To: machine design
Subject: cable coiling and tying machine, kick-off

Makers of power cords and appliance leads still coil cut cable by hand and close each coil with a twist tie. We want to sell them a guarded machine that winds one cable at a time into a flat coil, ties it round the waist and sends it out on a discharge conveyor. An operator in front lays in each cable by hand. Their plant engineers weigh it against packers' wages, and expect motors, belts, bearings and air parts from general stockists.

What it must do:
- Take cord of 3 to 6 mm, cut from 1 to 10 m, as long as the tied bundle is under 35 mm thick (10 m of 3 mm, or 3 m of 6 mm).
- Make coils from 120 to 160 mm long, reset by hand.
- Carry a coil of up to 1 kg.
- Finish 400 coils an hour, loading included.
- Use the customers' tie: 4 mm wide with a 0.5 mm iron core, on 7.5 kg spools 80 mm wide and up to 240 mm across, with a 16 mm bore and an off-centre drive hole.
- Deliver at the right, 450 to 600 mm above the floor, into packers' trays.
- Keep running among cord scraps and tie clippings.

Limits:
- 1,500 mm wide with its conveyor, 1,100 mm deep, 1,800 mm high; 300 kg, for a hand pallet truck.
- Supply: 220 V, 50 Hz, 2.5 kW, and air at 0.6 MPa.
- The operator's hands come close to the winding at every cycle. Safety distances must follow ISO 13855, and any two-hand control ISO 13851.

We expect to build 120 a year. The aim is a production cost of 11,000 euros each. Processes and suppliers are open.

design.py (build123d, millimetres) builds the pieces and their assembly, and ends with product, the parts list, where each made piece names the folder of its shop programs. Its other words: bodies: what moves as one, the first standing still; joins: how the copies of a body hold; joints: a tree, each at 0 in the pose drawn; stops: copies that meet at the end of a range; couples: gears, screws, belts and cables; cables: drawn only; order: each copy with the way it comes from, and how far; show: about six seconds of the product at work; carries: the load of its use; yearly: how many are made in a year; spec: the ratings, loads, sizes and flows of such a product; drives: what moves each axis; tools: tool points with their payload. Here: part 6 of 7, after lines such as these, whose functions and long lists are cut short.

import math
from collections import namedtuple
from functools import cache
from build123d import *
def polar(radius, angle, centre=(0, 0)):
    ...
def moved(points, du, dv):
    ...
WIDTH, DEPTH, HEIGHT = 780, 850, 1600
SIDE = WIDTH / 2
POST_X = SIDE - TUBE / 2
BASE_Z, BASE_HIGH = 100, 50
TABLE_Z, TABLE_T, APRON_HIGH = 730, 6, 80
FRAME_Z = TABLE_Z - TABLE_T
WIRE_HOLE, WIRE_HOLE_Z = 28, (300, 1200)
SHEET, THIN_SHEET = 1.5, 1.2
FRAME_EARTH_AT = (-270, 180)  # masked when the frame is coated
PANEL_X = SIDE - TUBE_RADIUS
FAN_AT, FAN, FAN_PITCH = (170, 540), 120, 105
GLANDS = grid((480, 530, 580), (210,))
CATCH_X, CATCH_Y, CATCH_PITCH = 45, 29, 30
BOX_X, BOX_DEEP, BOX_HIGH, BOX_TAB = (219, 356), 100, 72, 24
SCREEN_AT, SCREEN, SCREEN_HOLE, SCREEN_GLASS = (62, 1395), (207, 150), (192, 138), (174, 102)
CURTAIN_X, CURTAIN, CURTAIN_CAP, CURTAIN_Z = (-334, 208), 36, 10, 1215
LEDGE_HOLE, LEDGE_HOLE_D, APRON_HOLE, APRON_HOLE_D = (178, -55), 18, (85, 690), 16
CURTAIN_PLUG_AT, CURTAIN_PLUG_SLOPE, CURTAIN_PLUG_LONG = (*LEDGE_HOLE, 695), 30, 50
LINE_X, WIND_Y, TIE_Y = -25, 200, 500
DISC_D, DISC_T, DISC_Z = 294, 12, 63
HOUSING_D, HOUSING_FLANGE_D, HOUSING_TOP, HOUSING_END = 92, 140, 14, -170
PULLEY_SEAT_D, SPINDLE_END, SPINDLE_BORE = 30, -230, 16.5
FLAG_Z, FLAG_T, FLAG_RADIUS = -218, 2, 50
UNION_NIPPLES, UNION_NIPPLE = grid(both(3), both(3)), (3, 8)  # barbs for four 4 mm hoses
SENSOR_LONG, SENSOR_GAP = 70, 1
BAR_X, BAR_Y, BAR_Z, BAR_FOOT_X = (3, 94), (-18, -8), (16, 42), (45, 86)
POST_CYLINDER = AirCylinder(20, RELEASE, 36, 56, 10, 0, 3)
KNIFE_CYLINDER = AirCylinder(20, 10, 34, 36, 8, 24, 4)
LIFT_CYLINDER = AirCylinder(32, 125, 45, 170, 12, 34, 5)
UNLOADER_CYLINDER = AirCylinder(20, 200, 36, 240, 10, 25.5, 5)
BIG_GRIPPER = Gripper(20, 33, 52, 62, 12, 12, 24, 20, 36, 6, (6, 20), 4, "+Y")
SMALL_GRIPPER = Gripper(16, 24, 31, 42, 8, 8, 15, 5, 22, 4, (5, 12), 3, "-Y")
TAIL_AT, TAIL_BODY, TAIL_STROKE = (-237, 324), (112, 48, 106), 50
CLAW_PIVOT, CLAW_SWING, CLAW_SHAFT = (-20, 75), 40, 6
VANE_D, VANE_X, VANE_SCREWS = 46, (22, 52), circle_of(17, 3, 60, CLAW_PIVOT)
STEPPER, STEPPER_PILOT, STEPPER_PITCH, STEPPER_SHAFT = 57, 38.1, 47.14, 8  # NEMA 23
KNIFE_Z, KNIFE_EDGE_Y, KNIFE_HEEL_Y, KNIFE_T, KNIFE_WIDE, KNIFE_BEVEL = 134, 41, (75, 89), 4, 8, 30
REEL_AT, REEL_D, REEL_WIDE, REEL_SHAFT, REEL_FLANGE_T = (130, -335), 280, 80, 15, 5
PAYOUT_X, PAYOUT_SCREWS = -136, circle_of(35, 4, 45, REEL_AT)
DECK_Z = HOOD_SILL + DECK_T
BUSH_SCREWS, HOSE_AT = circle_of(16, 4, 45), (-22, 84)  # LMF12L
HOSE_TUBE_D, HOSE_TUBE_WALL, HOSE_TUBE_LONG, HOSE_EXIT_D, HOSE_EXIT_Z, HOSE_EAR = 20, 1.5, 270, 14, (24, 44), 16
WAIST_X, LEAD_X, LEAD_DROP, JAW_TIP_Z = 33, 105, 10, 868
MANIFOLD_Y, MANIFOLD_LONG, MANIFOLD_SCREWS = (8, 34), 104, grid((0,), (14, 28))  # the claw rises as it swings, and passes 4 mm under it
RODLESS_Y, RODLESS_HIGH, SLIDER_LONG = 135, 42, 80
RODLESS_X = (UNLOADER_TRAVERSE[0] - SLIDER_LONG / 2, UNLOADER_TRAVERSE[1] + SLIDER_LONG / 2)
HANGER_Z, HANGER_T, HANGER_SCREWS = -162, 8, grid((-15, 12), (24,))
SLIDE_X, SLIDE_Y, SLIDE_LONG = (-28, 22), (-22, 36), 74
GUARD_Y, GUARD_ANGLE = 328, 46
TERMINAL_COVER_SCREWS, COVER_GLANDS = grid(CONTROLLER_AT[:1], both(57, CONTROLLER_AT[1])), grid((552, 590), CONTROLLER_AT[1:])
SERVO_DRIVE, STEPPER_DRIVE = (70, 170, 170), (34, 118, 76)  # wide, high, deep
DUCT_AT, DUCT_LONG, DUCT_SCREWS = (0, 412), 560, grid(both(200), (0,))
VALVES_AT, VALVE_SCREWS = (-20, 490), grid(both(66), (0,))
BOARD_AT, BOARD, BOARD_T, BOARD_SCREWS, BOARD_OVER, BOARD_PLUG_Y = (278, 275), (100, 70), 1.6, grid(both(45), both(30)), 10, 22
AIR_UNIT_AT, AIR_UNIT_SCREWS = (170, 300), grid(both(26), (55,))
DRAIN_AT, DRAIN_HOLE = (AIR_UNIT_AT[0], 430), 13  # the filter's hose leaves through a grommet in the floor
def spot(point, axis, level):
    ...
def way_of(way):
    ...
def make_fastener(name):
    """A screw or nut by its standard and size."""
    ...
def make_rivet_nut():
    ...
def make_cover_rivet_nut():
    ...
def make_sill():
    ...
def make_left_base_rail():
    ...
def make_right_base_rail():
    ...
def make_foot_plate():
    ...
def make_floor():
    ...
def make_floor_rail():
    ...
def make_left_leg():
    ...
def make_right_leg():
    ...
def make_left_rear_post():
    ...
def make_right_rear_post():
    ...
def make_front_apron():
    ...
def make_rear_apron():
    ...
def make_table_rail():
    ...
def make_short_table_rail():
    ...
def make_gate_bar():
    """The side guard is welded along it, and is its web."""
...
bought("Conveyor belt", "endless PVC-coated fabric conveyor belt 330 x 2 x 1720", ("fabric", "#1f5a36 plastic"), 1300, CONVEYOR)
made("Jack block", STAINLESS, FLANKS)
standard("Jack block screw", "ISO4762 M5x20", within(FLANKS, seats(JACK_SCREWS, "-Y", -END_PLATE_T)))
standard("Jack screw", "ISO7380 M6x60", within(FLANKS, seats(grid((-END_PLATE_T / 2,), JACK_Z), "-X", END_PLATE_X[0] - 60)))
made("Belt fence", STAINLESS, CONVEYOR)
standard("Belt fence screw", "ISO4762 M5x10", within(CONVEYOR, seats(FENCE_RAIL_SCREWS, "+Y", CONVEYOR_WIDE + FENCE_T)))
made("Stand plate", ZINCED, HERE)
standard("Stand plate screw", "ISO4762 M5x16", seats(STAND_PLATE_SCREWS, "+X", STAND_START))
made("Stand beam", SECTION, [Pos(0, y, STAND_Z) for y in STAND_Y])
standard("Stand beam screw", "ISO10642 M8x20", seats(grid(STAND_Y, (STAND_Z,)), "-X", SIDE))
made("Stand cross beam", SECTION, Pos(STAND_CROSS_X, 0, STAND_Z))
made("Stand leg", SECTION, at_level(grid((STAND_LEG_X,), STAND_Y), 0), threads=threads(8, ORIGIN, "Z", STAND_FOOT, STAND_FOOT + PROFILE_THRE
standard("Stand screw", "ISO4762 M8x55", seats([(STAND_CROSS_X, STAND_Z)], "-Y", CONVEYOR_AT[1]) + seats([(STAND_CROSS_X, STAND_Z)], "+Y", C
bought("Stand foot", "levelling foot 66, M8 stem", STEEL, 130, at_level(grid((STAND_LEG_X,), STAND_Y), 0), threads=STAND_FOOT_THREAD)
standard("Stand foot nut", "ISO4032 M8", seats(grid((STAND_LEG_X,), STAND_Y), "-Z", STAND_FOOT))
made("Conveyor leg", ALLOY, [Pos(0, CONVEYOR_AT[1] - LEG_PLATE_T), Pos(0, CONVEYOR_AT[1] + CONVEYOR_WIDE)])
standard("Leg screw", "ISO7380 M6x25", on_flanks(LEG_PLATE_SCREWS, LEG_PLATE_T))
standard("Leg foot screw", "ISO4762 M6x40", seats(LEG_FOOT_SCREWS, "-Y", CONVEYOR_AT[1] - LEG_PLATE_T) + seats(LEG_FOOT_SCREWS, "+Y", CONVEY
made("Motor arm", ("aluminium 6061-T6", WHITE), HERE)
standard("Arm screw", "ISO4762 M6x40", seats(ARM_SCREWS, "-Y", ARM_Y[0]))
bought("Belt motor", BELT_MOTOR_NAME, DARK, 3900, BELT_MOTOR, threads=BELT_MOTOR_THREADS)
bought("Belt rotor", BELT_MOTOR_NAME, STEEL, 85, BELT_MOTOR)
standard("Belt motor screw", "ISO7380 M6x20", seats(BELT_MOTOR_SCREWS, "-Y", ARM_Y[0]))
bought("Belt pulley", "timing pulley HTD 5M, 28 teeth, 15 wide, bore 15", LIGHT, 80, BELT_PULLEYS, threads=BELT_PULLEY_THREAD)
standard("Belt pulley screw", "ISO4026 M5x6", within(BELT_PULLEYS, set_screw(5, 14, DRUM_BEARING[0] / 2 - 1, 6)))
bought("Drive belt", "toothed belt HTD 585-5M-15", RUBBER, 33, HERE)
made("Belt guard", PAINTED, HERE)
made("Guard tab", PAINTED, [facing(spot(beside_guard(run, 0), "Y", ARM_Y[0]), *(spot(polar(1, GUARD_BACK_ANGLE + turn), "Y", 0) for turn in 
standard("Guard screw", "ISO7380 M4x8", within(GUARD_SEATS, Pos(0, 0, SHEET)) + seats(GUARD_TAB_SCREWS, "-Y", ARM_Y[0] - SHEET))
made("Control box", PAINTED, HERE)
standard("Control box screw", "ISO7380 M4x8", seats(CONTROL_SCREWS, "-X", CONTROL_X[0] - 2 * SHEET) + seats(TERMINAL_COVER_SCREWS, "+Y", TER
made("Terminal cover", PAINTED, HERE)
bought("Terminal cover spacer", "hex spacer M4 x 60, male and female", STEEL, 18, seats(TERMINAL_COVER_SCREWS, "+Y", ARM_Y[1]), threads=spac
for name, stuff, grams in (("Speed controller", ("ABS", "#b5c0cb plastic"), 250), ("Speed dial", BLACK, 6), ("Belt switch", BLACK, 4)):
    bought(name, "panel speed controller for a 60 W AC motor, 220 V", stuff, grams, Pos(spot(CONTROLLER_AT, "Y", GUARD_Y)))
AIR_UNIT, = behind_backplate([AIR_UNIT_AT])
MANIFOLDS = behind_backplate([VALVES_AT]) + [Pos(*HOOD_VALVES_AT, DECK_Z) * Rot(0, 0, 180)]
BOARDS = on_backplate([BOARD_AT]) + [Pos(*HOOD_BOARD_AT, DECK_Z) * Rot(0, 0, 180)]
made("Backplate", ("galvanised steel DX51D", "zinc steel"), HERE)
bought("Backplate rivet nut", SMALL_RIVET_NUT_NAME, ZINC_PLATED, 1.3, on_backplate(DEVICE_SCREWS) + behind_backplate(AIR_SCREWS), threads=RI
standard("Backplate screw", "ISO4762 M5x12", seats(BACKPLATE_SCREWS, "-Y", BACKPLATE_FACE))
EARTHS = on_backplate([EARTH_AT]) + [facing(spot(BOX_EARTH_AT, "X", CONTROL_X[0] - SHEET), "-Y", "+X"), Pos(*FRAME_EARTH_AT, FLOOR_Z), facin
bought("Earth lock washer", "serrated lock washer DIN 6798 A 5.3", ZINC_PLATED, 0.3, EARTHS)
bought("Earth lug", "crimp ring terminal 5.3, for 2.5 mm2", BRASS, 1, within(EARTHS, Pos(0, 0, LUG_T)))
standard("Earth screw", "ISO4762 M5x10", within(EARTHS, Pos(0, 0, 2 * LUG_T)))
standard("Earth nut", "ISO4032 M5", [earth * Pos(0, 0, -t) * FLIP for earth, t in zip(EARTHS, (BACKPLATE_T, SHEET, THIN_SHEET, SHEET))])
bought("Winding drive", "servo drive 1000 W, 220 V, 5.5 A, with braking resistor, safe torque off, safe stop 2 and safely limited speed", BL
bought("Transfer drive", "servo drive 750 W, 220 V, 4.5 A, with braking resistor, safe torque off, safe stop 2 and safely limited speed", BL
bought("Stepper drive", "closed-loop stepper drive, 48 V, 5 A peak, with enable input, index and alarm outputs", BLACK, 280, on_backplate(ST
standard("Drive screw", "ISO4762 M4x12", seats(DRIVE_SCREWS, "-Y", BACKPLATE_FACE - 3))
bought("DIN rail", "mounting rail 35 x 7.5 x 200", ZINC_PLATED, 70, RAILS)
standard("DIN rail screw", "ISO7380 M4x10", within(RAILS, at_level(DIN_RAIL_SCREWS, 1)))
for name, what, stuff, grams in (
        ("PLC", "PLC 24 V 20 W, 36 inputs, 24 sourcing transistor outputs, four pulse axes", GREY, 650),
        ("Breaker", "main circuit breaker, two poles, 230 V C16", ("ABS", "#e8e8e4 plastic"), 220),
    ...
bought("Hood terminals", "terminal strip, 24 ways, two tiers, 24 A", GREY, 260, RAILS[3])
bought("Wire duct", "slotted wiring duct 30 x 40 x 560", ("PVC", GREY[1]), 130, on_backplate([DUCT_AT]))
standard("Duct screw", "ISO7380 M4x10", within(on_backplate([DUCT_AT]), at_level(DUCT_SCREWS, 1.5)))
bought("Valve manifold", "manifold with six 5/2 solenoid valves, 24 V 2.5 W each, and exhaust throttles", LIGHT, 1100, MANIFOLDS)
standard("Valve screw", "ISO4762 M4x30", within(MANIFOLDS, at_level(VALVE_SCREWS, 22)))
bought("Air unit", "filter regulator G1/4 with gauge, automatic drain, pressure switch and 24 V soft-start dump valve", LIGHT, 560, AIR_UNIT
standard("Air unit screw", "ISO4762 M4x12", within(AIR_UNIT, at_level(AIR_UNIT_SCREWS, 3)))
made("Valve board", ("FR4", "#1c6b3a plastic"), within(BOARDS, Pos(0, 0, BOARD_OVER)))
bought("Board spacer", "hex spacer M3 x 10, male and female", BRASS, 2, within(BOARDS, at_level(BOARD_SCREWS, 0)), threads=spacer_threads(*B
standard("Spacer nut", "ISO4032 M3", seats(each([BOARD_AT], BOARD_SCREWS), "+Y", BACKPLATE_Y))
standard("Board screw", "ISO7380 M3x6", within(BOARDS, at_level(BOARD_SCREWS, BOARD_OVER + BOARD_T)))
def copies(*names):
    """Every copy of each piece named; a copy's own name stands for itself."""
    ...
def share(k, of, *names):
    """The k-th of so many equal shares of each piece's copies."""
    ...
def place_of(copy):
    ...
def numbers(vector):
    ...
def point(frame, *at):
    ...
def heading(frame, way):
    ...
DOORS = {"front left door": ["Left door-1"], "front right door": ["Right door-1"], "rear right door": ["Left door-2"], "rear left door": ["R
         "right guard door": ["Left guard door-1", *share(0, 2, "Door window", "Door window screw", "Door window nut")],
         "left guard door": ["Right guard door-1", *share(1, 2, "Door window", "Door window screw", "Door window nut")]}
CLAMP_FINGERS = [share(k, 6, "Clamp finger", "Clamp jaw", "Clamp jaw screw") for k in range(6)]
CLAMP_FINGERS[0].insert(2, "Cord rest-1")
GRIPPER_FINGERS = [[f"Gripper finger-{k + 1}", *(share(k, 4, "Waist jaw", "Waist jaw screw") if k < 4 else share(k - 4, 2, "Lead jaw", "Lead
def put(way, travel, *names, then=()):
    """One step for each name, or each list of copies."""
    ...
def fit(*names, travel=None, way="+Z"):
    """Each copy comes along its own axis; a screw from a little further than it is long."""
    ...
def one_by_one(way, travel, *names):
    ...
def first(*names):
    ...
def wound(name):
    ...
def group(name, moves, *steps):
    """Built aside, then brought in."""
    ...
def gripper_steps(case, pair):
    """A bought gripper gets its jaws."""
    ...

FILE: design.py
def earth_steps(k):
    return fit(*share(k, len(EARTHS), "Earth lock washer", "Earth lug", "Earth screw", "Earth nut"), travel=15)


def door_steps(k, name):
    leaf, out = DOORS[name], heading(DOORWAYS[k // 2], "-Y")
    pane = put(-Vector(out), 20, leaf[1]) + fit(*([copy for copy in leaf if part in copy] for part in ("screw", "nut"))) if leaf[1:] else []
    hinges = [share(2 * k + n, 12, "Frame leaf", "Door leaf") for n in range(2)]
    return group(name, [(out, 40)], first(leaf[0]), put(out, 30, f"Handle-{k + 1}", *hinges), fit(share(k, 6, "Door screw"), share(k, 6, "Door nut")), pane) + fit(share(k, 6, "Hinge screw"))


UP_SLOPE, DOWN_SLOPE, OVER_BELT = (heading(CONVEYOR, way) for way in ("-X", "+X", "+Z"))

FRAME_STEPS = [
    first("Sill-1"), one_by_one("+Z", 60, "Left base rail", "Right base rail", "Sill-2"), put("+Z", 60, "Foot plate", "Floor", "Floor rail", "Left leg", "Right leg", "Left rear post", "Right rear post", "Panel post"),
    put("+Z", 100, "Table rail", "Short table rail", "Gate bar", "Table cross rail"), put("-Y", 50, "Front apron"), put("+Y", 50, "Rear apron"), put("+Z", 50, "Upright", "Brace", share(0, 2, "Hood side rail"), "Hood front rail", "Hood rear rail", "Deck rail", "Hood post"),
    put("+Z", 50, share(1, 2, "Hood side rail"), "Roof front rail", "Roof rear rail"), put("-Y", 30, "Hood front"), fit("Hood side", way="-Y", travel=30), put("-X", 20, "Left panel", "Side guard-1"), put("+X", 20, "Right panel", "Side guard-2"),
    fit("Rivet nut", "Cover rivet nut", "Apron grommet", "Post grommet", "Grommet-2", travel=15),
    *(group(f"foot {k + 1}", [("-Z", 45)], first(*share(k, 4, "Foot pad", "Foot stem")), put("+Z", 50, f"Foot nut-{k + 1}")) for k in range(4)),
    put("-Y", 850, "Table"), fit("Table screw"), put("+Z", 20, "Ledge strip", "Table grommet", "Ledge grommet")]

WINDER_STEPS = [
    group("spindle cartridge", [("+Z", 240)], first("Spindle"), put("-Z", 260, share(0, 2, "Spindle inner ring", "Spindle outer ring"), "Spindle sleeve", "Spindle housing"),
          put("-Z", 90, share(1, 2, "Spindle inner ring", "Spindle outer ring")), put("+X", 20, "Spindle key")), fit("Housing screw"),
    group("winding motor", [("-Z", 80)], first("Motor plate"),
          group("winding servo", [("+Z", 60)], first("Winding servo", "Winding rotor"), put("-Z", 45, "Motor pulley"), fit("Motor pulley screw")), fit("Winding servo screw")), fit(copies("Motor plate screw")[::2]),
    # The plate hangs loose on two screws until the belt is on and drawn tight; then all four are tightened through the pulley
    put("-Z", 70, "Spindle pulley", "Home flag", "Lock nut"), wound("Winding belt"), fit(copies("Motor plate screw")[1::2], travel=60),
    put("-Z", 70, ["Union rotor", "Union body"]), put("-X", 30, "Union stay"), fit("Stay screw, thread lock"), put("-Z", 30, "Union pin, thread lock", then=[("-Y", 300)]), fit("Home sensor", "Home sensor nut", travel=80),
    group("skirt", [("+Z", 70)], first("Skirt flange"), put("+Z", 20, "Skirt", "Skirt rim")), fit("Skirt screw", travel=80),
    group("disc", [("+Z", 30)], first("Disc"), put("+Z", 20, "Post rail"), fit("Post rail screw"), put("+X", 60, "Post rail block"), put("+Z", 20, "Post holder"), fit("Holder screw"),
          put("+Z", 60, ["Post cylinder", "Post piston"]), fit("Post cylinder screw", "Post rod screw"), put("+Z", 30, "Post bar"), fit("Post bar screw"), put("+Z", 40, "Post setter"), fit("Setting screw"), put("+Z", 20, "Post crank", "Crank washer"), fit("Crank screw"),
          put("+Z", 20, "Post"), put("+X", 30, "Clip angle"), group("clip", [("+Z", 70)], gripper_steps("Clamp-1", CLAMP_FINGERS[:2])), fit("Clip screw"), put("+Z", 20, "Hank fence"), fit("Fence screw")), fit("Disc screw")]

TYER_STEPS = [
    group("reel stand", [("-Z", 90), ("+Y", 400)], first("Reel stand"), fit(["Reel bearing unit", "Reel inner rings"], travel=20), fit("Reel unit screw"), put("+X", 100, "Reel shaft"), fit("Payout spacer", travel=15),
          put("-X", 40, ["Payout motor", "Payout rotor"]), fit("Payout screw", "Reel shaft screw", "Dancer stop"), fit("Dancer sensor", "Dancer sensor nut", travel=80),
          put("+X", 20, "Idler spacer", share(0, 2, "Guide roller hub", "Guide roller")), fit("Idler screw"), put("+X", 20, "Dancer arm", "Dancer pivot"),
          group("drive collar", [("+X", 125)], first("Drive collar"), put("+X", 20, "Drive pin")), fit("Collar screw-1", travel=20), put("+X", 115, "Reel flange-1"), put("+X", 70, "Dancer spacer", share(1, 2, "Guide roller hub", "Guide roller")), fit("Dancer screw"),
          put("+X", 115, "Tie spool", "Reel flange-2", "Reel collar"), fit("Collar screw-2")), fit("Reel stand screw"),
    group("tyer", [("+Z", 30)], first("Platform"), put("-Z", 20, "Pillar"), fit(share(0, 2, "Pillar screw")), put("+Z", 20, "Feed wall"), put("-Z", 20, share(0, 2, "Wall dowel")), fit("Feed wall screw"),
          put("-X", 35, ["Feed motor", "Feed rotor"]), fit("Feed motor screw"),
          put("+X", 30, ["Feed wheel", "Feed tyre"]), fit("Feed wheel screw"), put("+X", 20, "Pinch spacer", ["Roller inner ring", "Roller outer ring"]), fit("Pinch screw"),
          put("+X", 20, "Anvil"), fit("Anvil screw"), put("+Z", 20, "Knife keeper"), fit("Keeper screw"), put("+X", 20, "Guide cheek-1", "Guide core", "Guide cheek-2"), fit("Guide screw"), put("-X", 20, "Hank rest"), fit("Rest screw"),
          group("twister wall", [("+Y", 45), ("+Z", 220)], first("Twister wall"), put("+Y", 40, ["Knife cylinder", "Knife piston"]), fit("Knife cylinder screw"), put("-Y", 20, "Knife joint", "Knife"),
                group("twister", [("-Y", 45)], first("Twister housing"), put("-Y", 15, share(0, 2, "Twister inner ring", "Twister outer ring")), put("+Y", 15, share(1, 2, "Twister inner ring", "Twister outer ring")), put("-Y", 85, "Twister")),
                fit("Twister housing screw"), group("twist motor", [("-Y", 35)], first("Twist motor", "Twist rotor"), put("+Y", 30, "Twist pulley-1"), fit("Twist pulley screw-1")), fit("Twist motor screw"),
                put("+Y", 40, "Twister spacer"), put("+Y", 30, "Twist pulley-2"), fit("Twist pulley screw-2"), wound("Twist belt"),
                fit("Twist cover spacer", travel=15), put("+Y", 35, "Twist cover"), fit("Twist cover screw")), put("-Z", 20, share(1, 2, "Wall dowel")), fit("Twister wall screw"),
          group("claw", [("-Y", 60)], first("Vane plate"), put("+X", 35, ["Claw actuator", "Claw shaft"]), fit("Actuator screw"), fit("Claw stop", travel=12),
                group("claw leaves", [("-X", 25)], first("Claw core"), put("-X", 15, "Tapped claw cheek"), put("+X", 15, "Claw cheek"), fit("Claw screw"), put("+X", 15, "Claw hub"), fit("Claw hub screw")),
                fit("Claw set screw", "Claw clamp screw")), fit("Vane plate screw")),
    put("-Z", 105, "Pillar screw-8", then=[("-X", 75), ("+Y", 450)]), put("-Z", 105, copies("Pillar screw")[4:7], then=[("+Y", 450)]), put("+X", 40, "Front chute"), fit(share(1, 2, "Chute screw")),
    group("tail fixture", [("+Z", 30)], first("Tail cylinder", "Tail piston"), put("-Z", 20, "Tail base"), fit("Tail cylinder screw"), put("+Z", 20, "Tail bar"), fit("Tail bar screw"), put("-Y", 20, "Clamp plate"),
          *(group(f"tail clamp {k}", [("+Y", 50)], gripper_steps(f"Clamp-{k + 1}", CLAMP_FINGERS[2 * k:2 * k + 2])) for k in (1, 2)), fit("Clamp plate screw"), fit("Flow control", travel=15)), fit("Tail base screw")]

HOOD_STEPS = [
    group("deck", [("+Z", 340)], first("Deck"), put("+Z", 20, "Transfer rail"), fit("Rail screw"), put("+Y", 200, "Transfer rail block-1", "Transfer rail block-3", "Transfer rail block-2", "Transfer rail block-4"),
          fit("Limit sensor", travel=45), put("+Z", 35, "Limit sensor nut"),
          group("carriage", [("+Z", 230)], first("Carriage"), put("+Z", 200, ["Lift cylinder", "Lift piston"]), fit("Lift cylinder screw"), put("+Z", 20, ["Ball bushing-1", "Ball bushing-2"]), fit(share(0, 3, "Bushing screw"), share(1, 3, "Bushing screw"))),
          fit("Carriage screw"), put("+Z", 45, "Riser-1"), put("+Y", 12, "Buffer-1"), group("riser", [("+Z", 45)], first("Riser-2"), fit("Buffer-2", travel=12)),
          group("ball screw", [("+Z", 60)], first("Ball screw", "Ball nut"), put("+Y", 210, "Nut bracket"), fit("Ball nut screw"), put("+Y", 75, ["Fixed support", "Fixed support rings"]), put("-Y", 30, ["Floating support", "Floating support ring"]), put("+Y", 30, "Coupling")),
          fit("Nut bracket screw", "Support screw"), put("+Z", 20, "Transfer motor plate"), fit("Transfer plate screw"),
          put("+Z", 20, ["Rodless cylinder", "Rodless slider"]), fit("Rodless screw"),
          group("outrigger", [("+Z", 215)], first("Outrigger"), put("+Z", 215, ["Unloader cylinder", "Unloader piston"]), fit("Unloader cylinder screw"), put("+Z", 20, "Ball bushing-3"), fit(share(2, 3, "Bushing screw"))), fit("Outrigger screw"),
          put("+Z", 20, "DIN rail-4"), fit(share(3, 4, "DIN rail screw")), put("+Z", 20, "Hood terminals", "Valve manifold-2"), fit(share(1, 2, "Valve screw")),
          fit(share(1, 2, "Board spacer"), travel=12), put("+Z", 15, "Valve board-2"), fit(share(1, 2, "Board screw"))), fit("Deck screw"),
    # The deck's screws are drawn tight once the head hangs, and is set over the disc
    put("+Y", 150, ["Transfer servo", "Transfer rotor"]), fit("Transfer servo screw"), fit("Coupling screw", travel=30), put("+Z", 320, "Guide rod"), put("+Z", 400, "Unloader guide rod"),
    group("head", [("-Z", 0.1), ("-Y", 300)], first("Gripper bar"), put("-Z", 20, "Gripper spacer", "Air manifold"), fit("Manifold screw"),
          *(group(f"gripper {k + 1}", [("-Z", 30)], gripper_steps(f"Gripper-{k + 1}", GRIPPER_FINGERS[2 * k:2 * k + 2])) for k in range(3)), fit("Gripper screw", "Lead gripper screw")),
    put("-Z", 25, ["Rod screw-1", "Rod screw-2"], then=[("-Y", 600)]), put("-Z", 25, "Rod screw-3", then=[("+Y", 400)]), put("+Z", 300, "Hose tube"), fit("Hose tube screw"),
    put("-Z", 20, "Hanger"), fit("Hanger screw"),
    group("unloader clamp", [("-Z", 55)], first("Slide body", "Slide table"), put("-X", 20, "Pad stem"), fit("Stem screw"), put("-Z", 20, "Pad"), fit("Pad screw")), fit("Slide screw")]

CONVEYOR_STEPS = [
    group("stand", [("+X", 40)], first("Stand beam-1"), put("+Y", 20, "Stand cross beam", "Stand beam-2"), put("-X", 20, "Stand plate"), fit("Stand beam screw"), put("-Z", 20, "Stand leg"), fit("Stand screw"),
          *(group(f"stand foot {k + 1}", [("-Z", 25)], first(f"Stand foot-{k + 1}"), put("+Z", 30, f"Stand foot nut-{k + 1}")) for k in range(2))), fit("Stand plate screw"),
    group("conveyor", [(DOWN_SLOPE, 400)], first("Conveyor bed"), fit("Bed rivet nut", travel=15), put("-Y", 20, "Conveyor beam-1"), put("+Y", 20, "Conveyor beam-2"), fit("Bed screw"),
          *(group(name.lower(), [(way, 140)], first(name), *(put(side, 60, share(2 * k + n, 4, "Drum inner ring", "Drum outer ring"), f"End plate-{2 * k + n + 1}") for n, side in enumerate(("-Y", "+Y"))))
            for k, (name, way) in enumerate((("Drive roller", DOWN_SLOPE), ("Tail roller", UP_SLOPE)))), fit("End plate screw"), wound("Conveyor belt"),
          fit("Jack block", way="-Y", travel=20), fit("Jack block screw", "Jack screw"), put(OVER_BELT, 60, "Belt fence"), fit("Belt fence screw"), put("-Y", 35, "Belt pulley-2"), fit("Belt pulley screw-2")),
    put("-Y", 20, "Conveyor leg-1"), put("+Y", 20, "Conveyor leg-2"), fit("Leg foot screw", "Leg screw"),
    group("conveyor motor", [("-Y", 210)], first("Motor arm"), put("+Y", 50, ["Belt motor", "Belt rotor"]), fit("Belt motor screw"), put("-Y", 35, "Belt pulley-1"), fit("Belt pulley screw-1")), fit("Arm screw"), wound("Drive belt"),
    group("belt guard", [("-Y", 80)], first("Belt guard"), fit("Guard tab", travel=20)), fit("Guard screw"), group("control box", [("-Y", 80)], first("Control box"), earth_steps(1)), fit(copies("Control box screw")[:-2]), put("-Y", 110, ["Speed controller", "Speed dial", "Belt switch"]),
    fit("Terminal cover spacer", travel=15), group("terminal cover", [("+Y", 70)], first("Terminal cover"), earth_steps(3), fit(copies("Gland")[3:], copies("Gland nut")[3:], travel=15)), fit(copies("Control box screw")[-2:]),
    put("+Z", 4, "Chute", then=[("+X", 70), ("+Z", 60), ("+Y", 400)]), fit(share(0, 2, "Chute screw"))]

ELECTRIC_STEPS = [
    put("+X", 60, "Fan", then=[("-Y", 300)]), fit("Fan screw"), fit(copies("Gland")[:3], copies("Gland nut")[:3], travel=15),
    put("+Z", 80, *share(2, len(EARTHS), "Earth lock washer", "Earth lug", "Earth screw"), then=[("-Y", 250)]), put("-Z", 30, "Earth nut-3"),
    group("backplate", [("-Y", 350)], first("Backplate"), fit("Backplate rivet nut", travel=15), put("-Y", 20, "Winding drive", "Transfer drive", "Stepper drive", copies("DIN rail")[:3], "Wire duct"), put("+Y", 20, "Valve manifold-1", "Air unit"),
          fit("Drive screw", copies("DIN rail screw")[:6], "Duct screw", share(0, 2, "Valve screw"), "Air unit screw"), earth_steps(0), put("-Y", 20, *RAIL_DEVICES),
          fit(share(0, 2, "Board spacer"), "Spacer nut", travel=12), put("-Y", 15, "Valve board-1"), fit(share(0, 2, "Board screw"))), fit("Backplate screw")]

CONTROL_STEPS = [
    *(put("+Z", 50, share(k, 2, f"{kind} button", f"{kind} {top}")) for kind, top in (("Stop", "mushroom"), ("Start", "cap")) for k in range(2)),
    put("-Y", 50, "Selector legend", ["Selector", "Selector knob"], ["Screen", "Screen glass"], "Grommet-1"), fit("Button nut", travel=45), put("-Y", 110, "Button box"), fit("Box screw"), put("+Z", 20, "Side shield"), fit("Shield screw"),
    *(group(name.lower(), [(way, 60)], first(name, *share(k, 2, "Curtain window", "Curtain cap")), fit(share(k, 2, "Curtain bracket"), travel=15), fit(share(k, 2, "Curtain screw")))
      for k, (name, way) in enumerate((("Curtain emitter", "-Y"), ("Curtain receiver", "+Z")))), fit("Bracket screw", "Receiver screw"), fit("Bracket nut", travel=45), put("-Y", 80, "Curtain plug")]

CLOSING_STEPS = [
    *(put(way, 55, f"Side window-{k + 1}", then=[("+Y", 500)]) + fit(share(k, 2, "Side window screw")) + put(way, 55, share(k, 2, "Side window nut"), then=[("+Y", 500)]) for k, way in enumerate(("+X", "-X"))),
    fit(*(share(k, 3, "Guard switch") for k in range(3)), travel=20), fit(*(share(k, 3, "Catch screw") for k in range(3))),
    *(door_steps(k, name) for k, name in enumerate(DOORS)), put("+Z", 20, "Roof"), fit("Roof screw"), put("+Y", 20, "Hood hatch"), fit("Hatch screw")]

ORDER = [step for stage in (FRAME_STEPS, ELECTRIC_STEPS, WINDER_STEPS, TYER_STEPS, HOOD_STEPS, CONVEYOR_STEPS, CONTROL_STEPS, CLOSING_STEPS) for steps in stage for step in steps]


CABLES = []
BLACK_LEAD, GREY_LEAD, ORANGE_LEAD, BLUE_WIRE, BROWN_WIRE, EARTH_WIRE = "black rubber", "#6d7175 plastic", "#d8731e plastic", "#2a4f9e plastic", "#6b3f22 plastic", "#7fb52a plastic"


def lay(d, finish, *runs):
    """A run is a body and the corners of a way that is tied to it; from one run to the next the cable hangs free."""
    through = []
    for body, *corners in runs:
        corners = [Vector(corner) for corner in corners]
        legs = [b - a for a, b in zip(corners, corners[1:])]
        wants = [0] + [4 * d * math.tan(math.radians(a.get_angle(b)) / 2) for a, b in zip(legs, legs[1:])] + [0]
        fits = [min(1, (leg.length - 0.2) / (a + b + 0.01)) for leg, a, b in zip(legs, wants, wants[1:])]
        cuts = [want * min(fits[max(k - 1, 0):k + 1]) for k, want in enumerate(wants)]
        for k, leg in enumerate(legs):
            way = leg.normalized()
            ends = (corners[k] + way * cuts[k], corners[k + 1] - way * cuts[k + 1])
            through += [[body, [round(v, 1) for v in at], numbers(way)] for at in ends[k > 0 and cuts[k] < 0.1:]]
    CABLES.append({"d": d, "finish": finish, "through": through})


def fixed(d, finish, *corners):
    lay(d, finish, ("frame", *corners))


def port(frame, at, way, out):
    """A socket, and the first corner in front of it."""
    return [point(frame, *at), point(frame, *(Vector(at) + way_of(way) * out))]


def terminal(name, k, row, out=30):
    (wide, high, deep, ways) = RAIL_DEVICES[name][0] if name in RAIL_DEVICES else HOOD_TERMINALS
    return port(PLACES[name][0], (wide * ((k + 0.5) / ways - 0.5), row * (high / 2 - 6), deep - 14), "+Z", out)


def plug(copy, size, k, out=30):
    return port(place_of(copy), (size[0] / 6, size[1] * (-0.33, -0.14, 0.11, 0.34)[k], size[2]), "+Z", out)


def valve(manifold, k, side, out=16):
    return port(MANIFOLDS[manifold], (VALVE_X[k], 18 * side - 9, 61), "+Z", out)


def ram_port(frame, size, side, out=20):
    return port(frame, (size.side / 2 + 12, 0, (-8, 8 - size.length)[side]), "+X", out)


def gripper_port(frame, size, side, out=16):
    return port(frame, (0, way_of(size.ports).Y * (size.wide / 2 + 8), (0.2, 0.55)[side] * size.long), size.ports, out)


LANES = [(BACKPLATE_FACE - out, DUCT_AT[1] + up) for out in (9, 17, 25, 33) for up in (-8, 0, 8)]
GAP_X = SIDE - 28
BOARD_INLET, BOARD_OUTLET = ((0, y, BOARD_OVER + BOARD_T + 7) for y in (BOARD_PLUG_Y, -BOARD_PLUG_Y))


def to_duct(start, lane):
    """From a socket up or down to the wiring duct, and into its lane."""
    (x, y, _), (deep, z) = start[-1], LANES[lane]
    return [*start, (x, y, z), (x, deep, z)]


def ducted(d, finish, start, end, lane):
    fixed(d, finish, *to_duct(start, lane), *to_duct(end, lane)[::-1])


def to_rear(start, lane, side, y):
    """Along the duct and round the backplate's edge."""
    deep, z = LANES[lane]
    return [*to_duct(start, lane), (side * GAP_X, deep, z), (side * GAP_X, y, z)]


def up_the_post(side, n, out=0):
    """Up inside a rear post, and over the deck's rear edge."""
    x, y, low, high = side * POST_X + 10 * n - 5, DEPTH - 18 + out, WIRE_HOLE_Z[0] - out, WIRE_HOLE_Z[1] + out
    return [(x, 750, low), (x, y, low), (x, y, high), (x, 782, high), (side * 305 + 10 * n, 782, high), (side * 305 + 10 * n, 782, DECK_Z + 30 + 10 * n)]


def to_hood(start, lane, side, n, out=0):
    return [*to_rear(start, lane, side, 690), *up_the_post(side, n, out)]


def to_hood_terminal(k, row, y):
    """Over the hood's terminal strip, and down into it."""
    at, over = terminal("Hood terminals", k, row, 40)
    return [(over[0], y, over[2]), over, at]


def gland(k):
    y, z = GLANDS[k]
    return [(PANEL_X - 70, y, z), (PANEL_X + 80, y, z)]


# ---- Supplies, and what the cabinet's devices give each other
fixed(9, BLACK_LEAD, (1000, 280, 4.5), (865, 395, 4.5), (770, 462, 4.5), (PANEL_X + 150, GLANDS[0][0], 4.5), *gland(0)[::-1], (250, 430, 260), (-GAP_X, 430, 260), (-GAP_X, 200, 260), (-325, 200, 360),
      (-325, 200, 500), *terminal("Breaker", 0, 1, 45)[::-1])
fixed(8, BLACK_LEAD, (760, -80, 4), (640, 55, 4), (585, 150, 4), (578, 260, 4), (590, 340, 4), (PANEL_X + 120, GLANDS[1][0], 4), *gland(1)[::-1], (240, 480, 300), (240, 410, AIR_UNIT_AT[1] + 18),
      *port(AIR_UNIT, (-32, 18, 28), "-X", 38)[::-1])
fixed(6, BLACK_LEAD, *port(AIR_UNIT, (0, -87, 28), "-Y", 30), (*DRAIN_AT, 170), (*DRAIN_AT, BASE_Z - 20))
for k, finish in enumerate((BROWN_WIRE, BLUE_WIRE)):
    ducted(3.5, finish, terminal("Breaker", k, -1), terminal("Contactor", k, -1), k)
    ducted(3.5, finish, terminal("Breaker", k, -1, 35), terminal("Control supply", k, -1), 3 + k)
    ducted(3, BLUE_WIRE, terminal("Control supply", 2 + k, 1), terminal("Terminal strip", k, -1), 6 + k)
    ducted(3, BLUE_WIRE, terminal("Terminal strip", 2 + k, -1), terminal("PLC", k, -1, 60), 9 + k)
    ducted(3, BLUE_WIRE, terminal("Safety relay", k, -1), terminal("Contactor", 2 + k, -1), 9 + k)
    ducted(6, GREY_LEAD, terminal("Stepper supply", 2 + k, 1), plug(f"Stepper drive-{k + 1}", STEPPER_DRIVE, 0, 45), 2 + 3 * k)
    ducted(5, GREY_LEAD, terminal("PLC", 14 + k, -1, 60), plug(f"Stepper drive-{k + 1}", STEPPER_DRIVE, 3), 8 + 3 * k)
for k, name in enumerate(("Transfer drive-1", "Winding drive-1")):
    ducted(8, GREY_LEAD, terminal("Contactor", k, 1, 50), plug(name, SERVO_DRIVE, 0, 65), k)
    ducted(6, GREY_LEAD, terminal("PLC", 8 + k, -1, 60), plug(name, SERVO_DRIVE, 3), 3 + k)
    fixed(5, GREY_LEAD, *terminal("Safety relay", 3 + k, -1, 94), *plug(name, SERVO_DRIVE, 3, 20)[::-1])
    ducted(4, GREY_LEAD, terminal("Safety relay", 5 + k, -1), plug(f"Stepper drive-{k + 1}", STEPPER_DRIVE, 2, 38), 6 + k)
ducted(6, GREY_LEAD, terminal("Contactor", 2, 1, 40), terminal("Stepper supply", 0, -1), 1)
fixed(5, GREY_LEAD, *terminal("Contactor", 3, 1, 40), *terminal("Terminal strip", 5, 1, 82)[::-1])
ducted(5, GREY_LEAD, terminal("Terminal strip", 5, -1, 60), terminal("Payout relay", 0, -1), 4)
fixed(4, GREY_LEAD, *to_rear(terminal("PLC", 12, -1, 60), 6, 1, 448), *port(AIR_UNIT, (-18, 35, 52), "+Z", 45)[::-1])
ducted(4, GREY_LEAD, terminal("PLC", 16, -1, 60), terminal("Payout relay", 0, 1), 7)
ducted(4, GREY_LEAD, terminal("Terminal strip", 4, -1), terminal("Safety relay", 0, 1), 10)
fixed(4, GREY_LEAD, *to_rear(terminal("Safety relay", 8, -1), 11, 1, 420), *port(AIR_UNIT, (0, 64, 44), "+Z", 30)[::-1])
ducted(6, GREY_LEAD, terminal("Safety relay", 7, -1, 40), terminal("PLC", 22, -1, 60), 7)
LUGS = [port(place, (0, LUG_LONG, 3), "+Y", 33) for place in PLACES["Earth lug"]]
fixed(4, EARTH_WIRE, *to_duct(terminal("Terminal strip", 7, -1), 2), (EARTH_AT[0] + 40, *LANES[2]), *LUGS[0][::-1])
CONTROLLER_BACK = GUARD_Y + 100
fixed(3, EARTH_WIRE, LUGS[1][0], (BOX_WIRE_AT[0], BOX_EARTH_AT[0], BOX_WIRE_AT[1]), spot(BOX_WIRE_AT, "Y", CONTROLLER_BACK + 12), spot((555, BOX_WIRE_AT[1]), "Y", CONTROLLER_BACK + 12), spot((555, BOX_WIRE_AT[1]), "Y", CONTROLLER_BACK))
fixed(3, EARTH_WIRE, *port(PLACES["Earth lug"][3], (0, LUG_LONG, 3), "+Y", 12), spot((555, 270), "Y", CONTROLLER_BACK + 12), spot((555, 270), "Y", CONTROLLER_BACK))
fixed(4, EARTH_WIRE, *to_duct(terminal("Terminal strip", 6, -1), 5), (FRAME_EARTH_AT[0], *LANES[5]), (FRAME_EARTH_AT[0], 260, LANES[5][1]), (FRAME_EARTH_AT[0], 260, LUGS[2][0][2]), LUGS[2][0])
fixed(3.5, EARTH_WIRE, *terminal("Breaker", 0, 1, 75), *terminal("Terminal strip", 7, 1, 99)[::-1])
for k, name in enumerate(list(DOORS)[:4]):
    (at, out), side = port(PLACES["Door nut"][4 * k + 2], (0, 0, 9), "+Z", 30), (-1, 1, 1, -1)[k]
    way = to_duct(terminal("Terminal strip", 6, -1, 40), 8) + [(side * 315, *LANES[8]), (side * 315, 130, LANES[8][1])] if k < 2 else to_rear(terminal("Terminal strip", 6, -1, 40), 8, side, 700)
    lay(3, EARTH_WIRE, ("frame", *way), (name, (out[0] - 40 * side, out[1], out[2] - 70), (out[0], out[1], out[2] - 40), out, at))
ducted(6, GREY_LEAD, terminal("PLC", 18, -1, 60), port(BOARDS[0], BOARD_INLET, "+Z", 38), 5)
fixed(6, GREY_LEAD, *port(BOARDS[0], BOARD_OUTLET, "+Z", 47), (GAP_X, 267, 280), (GAP_X, 440, 280), (300, 440, 440), (60, 460, 440), *port(MANIFOLDS[0], (VALVE_X[0] - 4, 42, 47), "+Z", 70)[::-1])
fixed(4, BLACK_LEAD, *terminal("Terminal strip", 0, 1, 110), (-330, 189, FAN_AT[1] - 55), (25 - PANEL_X + SHEET, FAN_AT[0] + 45, FAN_AT[1] - 50))

# ---- Motors and sensors in the cabinet and on the table
for n, (d, finish, z) in enumerate(((8, ORANGE_LEAD, 97), (6, GREY_LEAD, 121))):
    start = plug("Winding drive-1", SERVO_DRIVE, 1 + n, 80 + 15 * n)
    fixed(d, finish, *start, (280 + 15 * n, start[1][1], 420), (280 + 15 * n, start[1][1], HOUSING_END + TABLE_Z + z), (280 + 15 * n, 300, HOUSING_END + TABLE_Z + z), *port(WIND_MOTOR, (0, 52, -z), "+Y", 48)[::-1])
fixed(4, BLACK_LEAD, *port(PLACES["Home sensor"][0], (0, 0, SENSOR_LONG + 4), "+Z", 30), (LINE_X - FLAG_RADIUS, *LANES[9]), *to_duct(terminal("PLC", 19, -1, 60), 9)[::-1])
fixed(4, BLACK_LEAD, *to_rear(terminal("PLC", 3, -1, 60), 6, -1, 585), (-GAP_X, 585, 635), *port(PLACES["Dancer sensor"][0], (0, 0, SENSOR_LONG + 4), "+Z", 40)[::-1])
fixed(6, BLACK_LEAD, *to_rear(terminal("Payout relay", 2, 1), 8, -1, 560), (-GAP_X, TIE_Y + REEL_AT[0], FRAME_Z + REEL_AT[1]), *port(on_reel(PAYOUT_X), (0, 0, -115), "-Z", 30)[::-1])
for n, (motor, at, way, over) in enumerate(((FEED_MOTOR, (0, 0, -76), "-Z", []), (TWIST_MOTOR, (-STEPPER / 2, 0, -45), "-X", [(-120, 565, 870)]))):
    x, y = TABLE_WIRE_HOLES[0][0] + 9 * n - 4, TABLE_WIRE_HOLES[0][1] - 5
    socket = port(motor, at, way, 30)
    fixed(7, BLACK_LEAD, *to_rear(plug(f"Stepper drive-{n + 1}", STEPPER_DRIVE, 1, 55), 9 + n, -1, 480 + 15 * n), (-GAP_X, 480 + 15 * n, 660), (x, y, 660), (x, y, socket[1][2] - 15 * n), *over, *socket[::-1])
for n, name in enumerate(("Stop button", "Start button")):
    for side, place in zip((-1, 1), PLACES[name]):
        at, x, end = point(place, 0, 7.5, -39), side * (sum(BOX_X) / 2 - 3 + 6 * n), terminal("Safety relay", 1 + 2 * n + (side > 0), 1, 60)
        fixed(5, GREY_LEAD, at, (at[0], -42, at[2]), (x, -20, APRON_HOLE[1]), (x, 70 + 8 * n, APRON_HOLE[1]), (x, 70 + 8 * n, 620 + 4 * side), (end[1][0], 110, 620 + 4 * side), (end[1][0], 140, end[1][2]), end[0])
fixed(5, BLACK_LEAD, *port(BARS[1], (CURTAIN_X[1], -CURTAIN / 2, 24), "+X", 22), (220, LEDGE_HOLE[1], 765), (*LEDGE_HOLE, 765), CURTAIN_PLUG_AT, point(CURTAIN_PLUG, 0, 0, CURTAIN_PLUG_LONG / 2))
fixed(5, BLACK_LEAD, *port(CURTAIN_PLUG, (0, 0, CURTAIN_PLUG_LONG / 2), "+Z", CURTAIN_PLUG_LONG / 2 + 19), (APRON_HOLE[0], -50, APRON_HOLE[1]), (APRON_HOLE[0], 90, APRON_HOLE[1]),
      (-140, 100, 640), *terminal("Safety relay", 6, 1, 120)[::-1])
fixed(7, BLACK_LEAD, *to_rear(terminal("Terminal strip", 5, -1, 70), 3, 1, 420), (300, 500, 330), (270, GLANDS[2][0], 260), *gland(2), spot(COVER_GLANDS[0], "Y", 560), spot(COVER_GLANDS[0], "Y", CONTROLLER_BACK))
fixed(7, BLACK_LEAD, spot(COVER_GLANDS[1], "Y", CONTROLLER_BACK), spot(COVER_GLANDS[1], "Y", 640), *port(BELT_MOTOR, (0, 0, -195), "-Z", 51)[::-1])

# ---- Into the hood: power and air in the left post, signals in the right
for n, (d, finish, z) in enumerate(((8, ORANGE_LEAD, 85), (6, GREY_LEAD, 109))):
    socket = port(TRANSFER_MOTOR, (0, 52, -z), "+Y", 45)
    way = to_hood(plug("Transfer drive-1", SERVO_DRIVE, 1 + n, 80 + 15 * n), 3 * n, 2 * n - 1, 0)
    fixed(d, finish, *way[:-1], (*way[-1][:2], socket[1][2]), *socket[::-1])
fixed(8, GREY_LEAD, *to_hood(terminal("PLC", 11, -1, 60), 4, 1, 1), (335, 700, DECK_Z + 40), (335, 260, DECK_Z + 40), *to_hood_terminal(23, 1, 215))
AIR_OUT = port(AIR_UNIT, (32, 18, 28), "+X", 40)
fixed(8, BLACK_LEAD, *AIR_OUT, (60, 455, 318), (-335, 455, 318), (-335, 690, 318), *up_the_post(-1, 1), (-295, 700, 1520), (-295, 90, 1520), (70, 90, 1420), (70, 250, DECK_Z + 11),
      *port(MANIFOLDS[1], (84, 0, 11), "+X", 46)[::-1])
fixed(8, BLACK_LEAD, *AIR_OUT, (20, 380, 380), (-150, 380, 400), (-150, 375, VALVES_AT[1]), *port(MANIFOLDS[0], (84, 0, 11), "+X", 22)[::-1])
fixed(6, GREY_LEAD, *terminal("Hood terminals", 11, 1), *port(BOARDS[1], BOARD_INLET, "+Z", 44)[::-1])
fixed(6, GREY_LEAD, *port(BOARDS[1], BOARD_OUTLET, "+Z", 55), *port(MANIFOLDS[1], (VALVE_X[2], 42, 47), "+Z", 28)[::-1])
fixed(7, GREY_LEAD, (SCREEN_AT[0] + 60, 34, SCREEN_AT[1] - 40), *to_hood_terminal(1, -1, 75))
fixed(4, GREY_LEAD, *port(PLACES["Selector"][0], (0, 0, -44), "-Z", 25), *to_hood_terminal(18, -1, 90))
fixed(5, BLACK_LEAD, *port(BARS[0], (CURTAIN_X[1], -CURTAIN / 2, 18), "+X", 22), (228, -34, 1275), *port(PLACES["Grommet"][0], (0, 0, -30), "+Z", 62)[::-1], *to_hood_terminal(12, -1, 70))
for k, place in enumerate(PLACES["Limit sensor"]):
    (x, y, z), lane = point(place, 0, 0, SENSOR_LONG + 4), -215 - 6 * k
    fixed(4, BLACK_LEAD, (x, y, z), (x, y, z - 14), (lane, y, z - 14), (lane, 50, z - 14), (lane, 50, 1300 + 6 * k), (100, 55, 1300 + 6 * k), *to_hood_terminal(3 + k, -1, 80))
for k, way in enumerate((to_duct(terminal("Safety relay", 2, -1, 45), 10) + [(-290, *LANES[10]), (-290, 120, LANES[10][1])], to_rear(terminal("Safety relay", 2, -1, 45), 10, -1, 600))):
    near, far = (port(place, (0, CATCH_Y + 8, 12), "+Y", 24) for place in SWITCHES[2 * k:2 * k + 2][::1 - 2 * k])
    fixed(4, BLACK_LEAD, *way, (-250, way[-1][1], near[0][2]), (near[0][0], way[-1][1], near[0][2]), near[0])
    fixed(4, BLACK_LEAD, *near, *far[::-1])
fixed(5, GREY_LEAD, *to_hood(terminal("Safety relay", 2, -1, 55), 6, 1, 0.5, 8), (328, 700, DECK_Z + 35), (328, 260, DECK_Z + 35), *to_hood_terminal(19, 1, 205))
for k, place in enumerate(SWITCHES[4:]):
    at, front = port(place, (0, CATCH_Y + 8, 12), "+Y", 24)
    fixed(4, BLACK_LEAD, at, front, (*front[:2], DECK_Z + 10 + 6 * k), (342, 760, DECK_Z + 10 + 6 * k), (342, 230, DECK_Z + 10 + 6 * k), *to_hood_terminal(20 + k, 1, 200))

# ---- Reed switches of the cylinders, one lead for each pair
for n, (hole, dx, dy, way) in enumerate((
        (1, -2, 0, port(TAIL, (40, TAIL_BODY[1] / 2, 75), "+Y", 40)),
        (1, 2, 0, [*port(TYER, (sum(VANE_X) / 2, CLAW_PIVOT[0], CLAW_PIVOT[1] - VANE_D / 2), "-Z", 25), (LINE_X - 60, TIE_Y - 50, TABLE_Z + 27)]),
        (0, 0, 2, [*port(KNIFE_AXIS, (0, 0, -KNIFE_CYLINDER.length), "-Z", 25), (LINE_X - 150, TIE_Y + 165, TABLE_Z + KNIFE_Z)]))):
    (x, y), lane = moved([TABLE_WIRE_HOLES[hole]], dx, dy)[0], 440 + 8 * n
    fixed(3, GREY_LEAD, *way, (x, y, way[-1][2]), (x, y, 630 - 5 * n), (-GAP_X, lane, 630 - 5 * n), *to_rear(terminal("PLC", 5 + n, -1, 60), 7, -1, lane)[::-1])
fixed(3, GREY_LEAD, *port(UNLOADER, (RODLESS_X[1] + 30, RODLESS_Y, 16), "+X", 22), (342, 240, DECK_Z + 26), *to_hood_terminal(16, 1, 190))
for k, (body, axis, size) in enumerate((("transfer", LIFT_AXIS, LIFT_CYLINDER), ("traverse", UNLOADER_AXIS, UNLOADER_CYLINDER))):
    at, over = terminal("Hood terminals", 6 + 2 * k, 1, 40)
    switch, bend = port(axis, (0, size.side / 2, 30 - size.length), "+Y", (13, 25)[k])
    aside = [(bend[0] + 40, *bend[1:])] if k == 0 else []  # the lift's lead is tied to the right, clear of the rising guide rod
    lay(3, GREY_LEAD, ("frame", at, over, (over[0] - 40, 260, 1470)), (body, *aside, bend, switch))


# ---- Air below the hood: each valve has two hoses, but the one for both tail clamps has four
def from_valve(k, side, hole, spot_in_hole):
    """Up behind the backplate, and through a hole in the table."""
    at, front = valve(0, k, side, 18 + 6 * side + 12 * (k % 2))
    (x, y), z = polar(9, 45 * spot_in_hole, TABLE_WIRE_HOLES[hole]), 625 + 8 * k + 4 * side
    return [at, front, (*front[:2], z), (x, front[1] if hole == 0 else y, z), *([(x, y, z)] if hole == 0 else []), (x, y, TABLE_Z + 14)]


for n in range(4):
    end, at = port(PLACES["Union body"][0], (31, *UNION_PORTS[n]), "+X", 30), valve(0, n // 2, n % 2, 24 - 6 * (n % 2))
    fixed(4, BLACK_LEAD, *at, (*at[1][:2], 650 + 5 * n), (62 + 5 * n, 305, 650 + 5 * n), (62 + 5 * n, 305, end[1][2]), (62 + 5 * n, *end[1][1:]), end[0])
for n in range(2):
    lay(4, BLACK_LEAD, ("winding", *(point(DISC, *at) for at in ((-3, 6 * n - 3, SPINDLE_END + UNION_THREAD[2] + UNION_NIPPLE[1] - DISC_Z), (-3, 6 * n - 3, 22), (-12, -40 - 5 * n, 4), (-45 - 35 * n, -72 - 8 * n, 4))), *ram_port(POST_AXIS, POST_CYLINDER, n, 36 - 4 * n)[::-1]))
    lay(4, BLACK_LEAD, ("winding", *(point(DISC, *at) for at in ((3, 6 * n - 3, SPINDLE_END + UNION_THREAD[2] + UNION_NIPPLE[1] - DISC_Z), (3, 6 * n - 3, BAR_Z[0] / 2), (22, 28 + 5 * n, BAR_Z[0] / 2), (70, 52, 20 + 12 * n))), *gripper_port(CLAMPS[0], SMALL_GRIPPER, n, 28)[::-1]))
    x, y, z = point(TAIL, 0, TAIL_BODY[1] / 2 + 12, (35, 100)[n])
    way = from_valve(2, n, 1, 3 + n)
    fixed(4, BLACK_LEAD, *way[:-1], (*way[-1][:2], z), (x, way[-1][1], z), (x, y, z))
    for k in (1, 2):
        way, end = from_valve(3, n, 1, 2 * k + n + 3), gripper_port(CLAMPS[k], SMALL_GRIPPER, n, 16)
        lay(4, BLACK_LEAD, ("frame", *way), ("tail lift", (end[1][0], 430 + 8 * n, 900), (end[1][0], 420, end[1][2]), *end[::-1]))
    way, end = from_valve(4, n, 0, 1 + 2 * n), ram_port(KNIFE_AXIS, KNIFE_CYLINDER, n, 120)
    fixed(4, BLACK_LEAD, *way[:-1], (*way[-1][:2], 840), (end[1][0], 640 + 6 * n, end[1][2]), (-120, 640 + 6 * n, end[1][2]), (-85, *end[0][1:]), end[0])
    way, end = from_valve(5, n, 1, 1 + n), port(TYER, (VANE_X[1] + 12, CLAW_PIVOT[0] - 8 + 16 * n, CLAW_PIVOT[1]), "+X", 18)
    fixed(4, BLACK_LEAD, *way, (-110, end[1][1], TABLE_Z + 14), (10, end[1][1], TABLE_Z + 14), (22, end[1][1], TABLE_Z + 42), (*end[1][:2], TABLE_Z + 46), *end[::-1])

# ---- Air in the hood. Each free loop is tied at the middle of its stroke, so that its span changes little: the grippers' 500 mm arch spans 290 to 335
# from the hood's left side to the top of the hose tube, and the unloader clamp's hoses hang in a loop whose ends are never more than about 105 apart in height
for n in range(2):
    end = ram_port(LIFT_AXIS, LIFT_CYLINDER, n, 30)
    lay(6, BLACK_LEAD, ("frame", *valve(1, 0, n, 130 + 10 * n), (150, 340, 1490 + 10 * n)), ("transfer", (50 + 8 * n, TIE_Y, 1520), (50 + 8 * n, TIE_Y, end[1][2]), end[0]))
    for k in (1, 2):
        x, y = polar(4.6, 180 * k + 90 * n - 45, HOSE_AT)
        over, wall, tie = 1530 + 7 * (2 * k + n - 2), -335, sum((WIND_Y, TIE_Y)) / 2 + HOSE_AT[1] + 7 * (2 * k + n) - 24
        if k == 1:
            foot = [(x - 25, y, HOSE_EXIT_Z[0]), (x - 55, y - 20, 22), (-128, 50 + 6 * n, 22), (-128, 40 + 6 * n, -10), (-105, 36 + 6 * n, -48 - 6 * n), (-45, 75, -25), (MANIFOLD_PORTS[3 * n][0], 75, -25), (MANIFOLD_PORTS[3 * n][0], MANIFOLD_Y[1] + 8, -25)]
        else:
            foot = [(x + 45, y, HOSE_EXIT_Z[0]), (140 + 6 * n, 74, 22), (140 + 6 * n, 74, -LEAD_DROP - (0.2, 0.55)[n] * BIG_GRIPPER.long)]
        at, up = valve(1, k, n, over - DECK_Z - 61)
        lay(6, BLACK_LEAD, ("frame", at, up, (up[0], 105, over), (wall, 105, over), (wall, 300, over - 200), (wall, tie, over - 200), (wall, tie, 1400)),
            ("lift", point(HEAD, x, y, HOSE_TUBE_LONG + 15), point(HEAD, x, y, HOSE_EXIT_Z[0]), *(point(HEAD, *at) for at in foot), *(gripper_port(GRIPPERS[2], BIG_GRIPPER, n, 40)[::-1] if k == 2 else [])))
    for k in range(2):
        start, end = port(HEAD, (MANIFOLD_PORTS[3 * n][0], MANIFOLD_Y[1] + 8, -45 - 20 * k), "+Y", 20 + 6 * n), gripper_port(GRIPPERS[k], BIG_GRIPPER, n, 28 + 6 * n)
        lay(4, BLACK_LEAD, ("lift", *start, ((start[1][0] + end[1][0]) / 2, start[1][1] + 30, start[1][2] - 25), *end[::-1]))
    end = port(UNLOADER, (RODLESS_X[n] + 30 * n - 15, RODLESS_Y + 37, 16), "+Y", 30)
    fixed(6, BLACK_LEAD, *valve(1, 3, n, 40 + 8 * n), (318 + 8 * n, 380, 1371), (318 + 8 * n, 735, 1340), (end[1][0] - 30 * n, 735, end[1][2] + 20 * n), *end[::-1])
    end = ram_port(UNLOADER_AXIS, UNLOADER_CYLINDER, n, 25)
    lay(4, BLACK_LEAD, ("frame", *valve(1, 4, n, 70 + 10 * n)), ("traverse", (end[1][0], 410, 1450 + 10 * n), (end[1][0], end[1][1], 1450 + 10 * n), *end[::-1]))
    x, y = 22, 7.5 + 5 * n
    lay(4, BLACK_LEAD, ("frame", *valve(1, 5, n, 50 + 10 * n)), ("traverse", point(UNLOADER, 34, -50, 120), point(UNLOADER, x, y, 120), point(UNLOADER, x, y, -22), point(UNLOADER, 64, y, -50), point(UNLOADER, 64, y, -272)),
        ("unloader lift", *port(UNLOADER, (10, 28 * n - 8, HANGER_Z - SLIDE_LONG - 9), "-Z", 22)[::-1]))

if __name__ == "__main__":
    assembly = Compound(children=[
        *[place * make_sill() for place in PLACES["Sill"]],  # Sill
        *[place * make_left_base_rail() for place in PLACES["Left base rail"]],  # Left base rail
        *[place * make_right_base_rail() for place in PLACES["Right base rail"]],  # Right base rail
        *[place * make_foot_plate() for place in PLACES["Foot plate"]],  # Foot plate
        *[place * make_floor() for place in PLACES["Floor"]],  # Floor
        *[place * make_floor_rail() for place in PLACES["Floor rail"]],  # Floor rail
        *[place * make_left_leg() for place in PLACES["Left leg"]],  # Left leg
        *[place * make_right_leg() for place in PLACES["Right leg"]],  # Right leg
        *[place * make_left_rear_post() for place in PLACES["Left rear post"]],  # Left rear post
        *[place * make_right_rear_post() for place in PLACES["Right rear post"]],  # Right rear post
        *[place * make_front_apron() for place in PLACES["Front apron"]],  # Front apron
        *[place * make_rear_apron() for place in PLACES["Rear apron"]],  # Rear apron
        *[place * make_table_rail() for place in PLACES["Table rail"]],  # Table rail
        *[place * make_short_table_rail() for place in PLACES["Short table rail"]],  # Short table rail
        *[place * make_gate_bar() for place in PLACES["Gate bar"]],  # Gate bar
        *[place * make_table_cross_rail() for place in PLACES["Table cross rail"]],  # Table cross rail
        *[place * make_panel_post() for place in PLACES["Panel post"]],  # Panel post
        *[place * make_upright() for place in PLACES["Upright"]],  # Upright
        *[place * make_brace() for place in PLACES["Brace"]],  # Brace
        *[place * make_hood_front_rail() for place in PLACES["Hood front rail"]],  # Hood front rail
        *[place * make_hood_rear_rail() for place in PLACES["Hood rear rail"]],  # Hood rear rail
        *[place * make_hood_side_rail() for place in PLACES["Hood side rail"]],  # Hood side rail
        *[place * make_deck_rail() for place in PLACES["Deck rail"]],  # Deck rail
        *[place * make_hood_post() for place in PLACES["Hood post"]],  # Hood post
        *[place * make_roof_front_rail() for place in PLACES["Roof front rail"]],  # Roof front rail
        *[place * make_roof_rear_rail() for place in PLACES["Roof rear rail"]],  # Roof rear rail
        *[place * make_hood_front() for place in PLACES["Hood front"]],  # Hood front
        *[place * make_hood_side() for place in PLACES["Hood side"]],  # Hood side
        *[place * make_left_panel() for place in PLACES["Left panel"]],  # Left panel
        *[place * make_right_panel() for place in PLACES["Right panel"]],  # Right panel
        *[place * make_side_guard() for place in PLACES["Side guard"]],  # Side guard
        *[place * make_roof() for place in PLACES["Roof"]],  # Roof
        *[place * make_fastener("ISO7380 M4x10") for place in PLACES["Roof screw"]],  # Roof screw
        *[place * make_hood_hatch() for place in PLACES["Hood hatch"]],  # Hood hatch
        *[place * make_fastener("ISO7380 M4x10") for place in PLACES["Hatch screw"]],  # Hatch screw
        *[place * make_foot_pad() for place in PLACES["Foot pad"]],  # Foot pad
        *[place * make_foot_stem() for place in PLACES["Foot stem"]],  # Foot stem
        *[place * make_fastener("ISO4032 M12") for place in PLACES["Foot nut"]],  # Foot nut
        *[place * make_fan() for place in PLACES["Fan"]],  # Fan
        *[place * make_fastener("ISO7380 M4x12") for place in PLACES["Fan screw"]],  # Fan screw
        *[place * make_gland() for place in PLACES["Gland"]],  # Gland
        *[place * make_gland_nut() for place in PLACES["Gland nut"]],  # Gland nut
        *[place * make_left_door() for place in PLACES["Left door"]],  # Left door
        *[place * make_right_door() for place in PLACES["Right door"]],  # Right door
        *[place * make_left_guard_door() for place in PLACES["Left guard door"]],  # Left guard door
        *[place * make_right_guard_door() for place in PLACES["Right guard door"]],  # Right guard door
        *[place * make_frame_leaf() for place in PLACES["Frame leaf"]],  # Frame leaf
        *[place * make_door_leaf() for place in PLACES["Door leaf"]],  # Door leaf
        *[place * make_fastener("ISO10642 M5x16") for place in PLACES["Hinge screw"]],  # Hinge screw
        *[place * make_fastener("ISO10642 M5x16") for place in PLACES["Door screw"]],  # Door screw
        *[place * make_fastener("ISO4032 M5") for place in PLACES["Door nut"]],  # Door nut
        *[place * make_handle() for place in PLACES["Handle"]],  # Handle
        *[place * make_guard_switch() for place in PLACES["Guard switch"]],  # Guard switch
        *[place * make_fastener("ISO7380 M4x16") for place in PLACES["Catch screw"]],  # Catch screw
        *[place * make_door_window() for place in PLACES["Door window"]],  # Door window
        *[place * make_fastener("ISO7380 M4x12") for place in PLACES["Door window screw"]],  # Door window screw
        *[place * make_fastener("ISO10511 M4") for place in PLACES["Door window nut"]],  # Door window nut
        *[place * make_side_window() for place in PLACES["Side window"]],  # Side window
        *[place * make_fastener("ISO7380 M4x12") for place in PLACES["Side window screw"]],  # Side window screw
        *[place * make_fastener("ISO10511 M4") for place in PLACES["Side window nut"]],  # Side window nut
        *[place * make_rivet_nut() for place in PLACES["Rivet nut"]],  # Rivet nut
        *[place * make_cover_rivet_nut() for place in PLACES["Cover rivet nut"]],  # Cover rivet nut
        *[place * make_apron_grommet() for place in PLACES["Apron grommet"]],  # Apron grommet
        *[place * make_post_grommet() for place in PLACES["Post grommet"]],  # Post grommet
        *[place * make_table_grommet() for place in PLACES["Table grommet"]],  # Table grommet
        *[place * make_ledge_grommet() for place in PLACES["Ledge grommet"]],  # Ledge grommet
        *[place * make_table() for place in PLACES["Table"]],  # Table
        *[place * make_fastener("ISO10642 M5x16") for place in PLACES["Table screw"]],  # Table screw
        *[place * make_ledge_strip() for place in PLACES["Ledge strip"]],  # Ledge strip
        *[place * make_button_box() for place in PLACES["Button box"]],  # Button box
        *[place * make_fastener("ISO7380 M4x10") for place in PLACES["Box screw"]],  # Box screw
        *[place * make_side_shield() for place in PLACES["Side shield"]],  # Side shield
        *[place * make_fastener("ISO4762 M5x10") for place in PLACES["Shield screw"]],  # Shield screw
        *[place * make_stop_button() for place in PLACES["Stop button"]],  # Stop button
        *[place * make_stop_mushroom() for place in PLACES["Stop mushroom"]],  # Stop mushroom
        *[place * make_start_button() for place in PLACES["Start button"]],  # Start button
        *[place * make_start_cap() for place in PLACES["Start cap"]],  # Start cap
        *[place * make_selector() for place in PLACES["Selector"]],  # Selector
        *[place * make_selector_knob() for place in PLACES["Selector knob"]],  # Selector knob
        *[place * make_selector_legend() for place in PLACES["Selector legend"]],  # Selector legend
        *[place * make_button_nut() for place in PLACES["Button nut"]],  # Button nut
        *[place * make_screen() for place in PLACES["Screen"]],  # Screen
        *[place * make_screen_glass() for place in PLACES["Screen glass"]],  # Screen glass
        *[place * make_grommet() for place in PLACES["Grommet"]],  # Grommet
        *[place * make_curtain_emitter() for place in PLACES["Curtain emitter"]],  # Curtain emitter
        *[place * make_curtain_receiver() for place in PLACES["Curtain receiver"]],  # Curtain receiver
        *[place * make_curtain_window() for place in PLACES["Curtain window"]],  # Curtain window
        *[place * make_curtain_cap() for place in PLACES["Curtain cap"]],  # Curtain cap
        *[place * make_curtain_plug() for place in PLACES["Curtain plug"]],  # Curtain plug
        *[place * make_curtain_bracket() for place in PLACES["Curtain bracket"]],  # Curtain bracket
        *[place * make_fastener("ISO7380 M4x8") for place in PLACES["Curtain screw"]],  # Curtain screw
        *[place * make_fastener("ISO4762 M5x10") for place in PLACES["Bracket screw"]],  # Bracket screw
        *[place * make_fastener("ISO4762 M5x8") for place in PLACES["Receiver screw"]],  # Receiver screw
        *[place * make_fastener("ISO4032 M5") for place in PLACES["Bracket nut"]],  # Bracket nut
        *[place * make_skirt_flange() for place in PLACES["Skirt flange"]],  # Skirt flange
        *[place * make_skirt() for place in PLACES["Skirt"]],  # Skirt
        *[place * make_skirt_rim() for place in PLACES["Skirt rim"]],  # Skirt rim
        *[place * make_fastener("ISO7380 M4x6") for place in PLACES["Skirt screw"]],  # Skirt screw
        *[place * make_spindle_housing() for place in PLACES["Spindle housing"]],  # Spindle housing
        *[place * make_fastener("ISO4762 M6x20") for place in PLACES["Housing screw"]],  # Housing screw
        *[place * make_spindle() for place in PLACES["Spindle"]],  # Spindle
        *[place * make_spindle_sleeve() for place in PLACES["Spindle sleeve"]],  # Spindle sleeve
        *[place * make_spindle_inner_ring() for place in PLACES["Spindle inner ring"]],  # Spindle inner ring
        *[place * make_spindle_outer_ring() for place in PLACES["Spindle outer ring"]],  # Spindle outer ring
        *[place * make_spindle_key() for place in PLACES["Spindle key"]],  # Spindle key
        *[place * make_spindle_pulley() for place in PLACES["Spindle pulley"]],  # Spindle pulley
        *[place * make_home_flag() for place in PLACES["Home flag"]],  # Home flag
        *[place * make_lock_nut() for place in PLACES["Lock nut"]],  # Lock nut
        *[place * make_motor_plate() for place in PLACES["Motor plate"]],  # Motor plate
        *[place * make_fastener("ISO7380 M5x20") for place in PLACES["Motor plate screw"]],  # Motor plate screw
        *[place * make_winding_servo() for place in PLACES["Winding servo"]],  # Winding servo
        *[place * make_winding_rotor() for place in PLACES["Winding rotor"]],  # Winding rotor
        *[place * make_fastener("ISO4762 M6x20") for place in PLACES["Winding servo screw"]],  # Winding servo screw
        *[place * make_motor_pulley() for place in PLACES["Motor pulley"]],  # Motor pulley
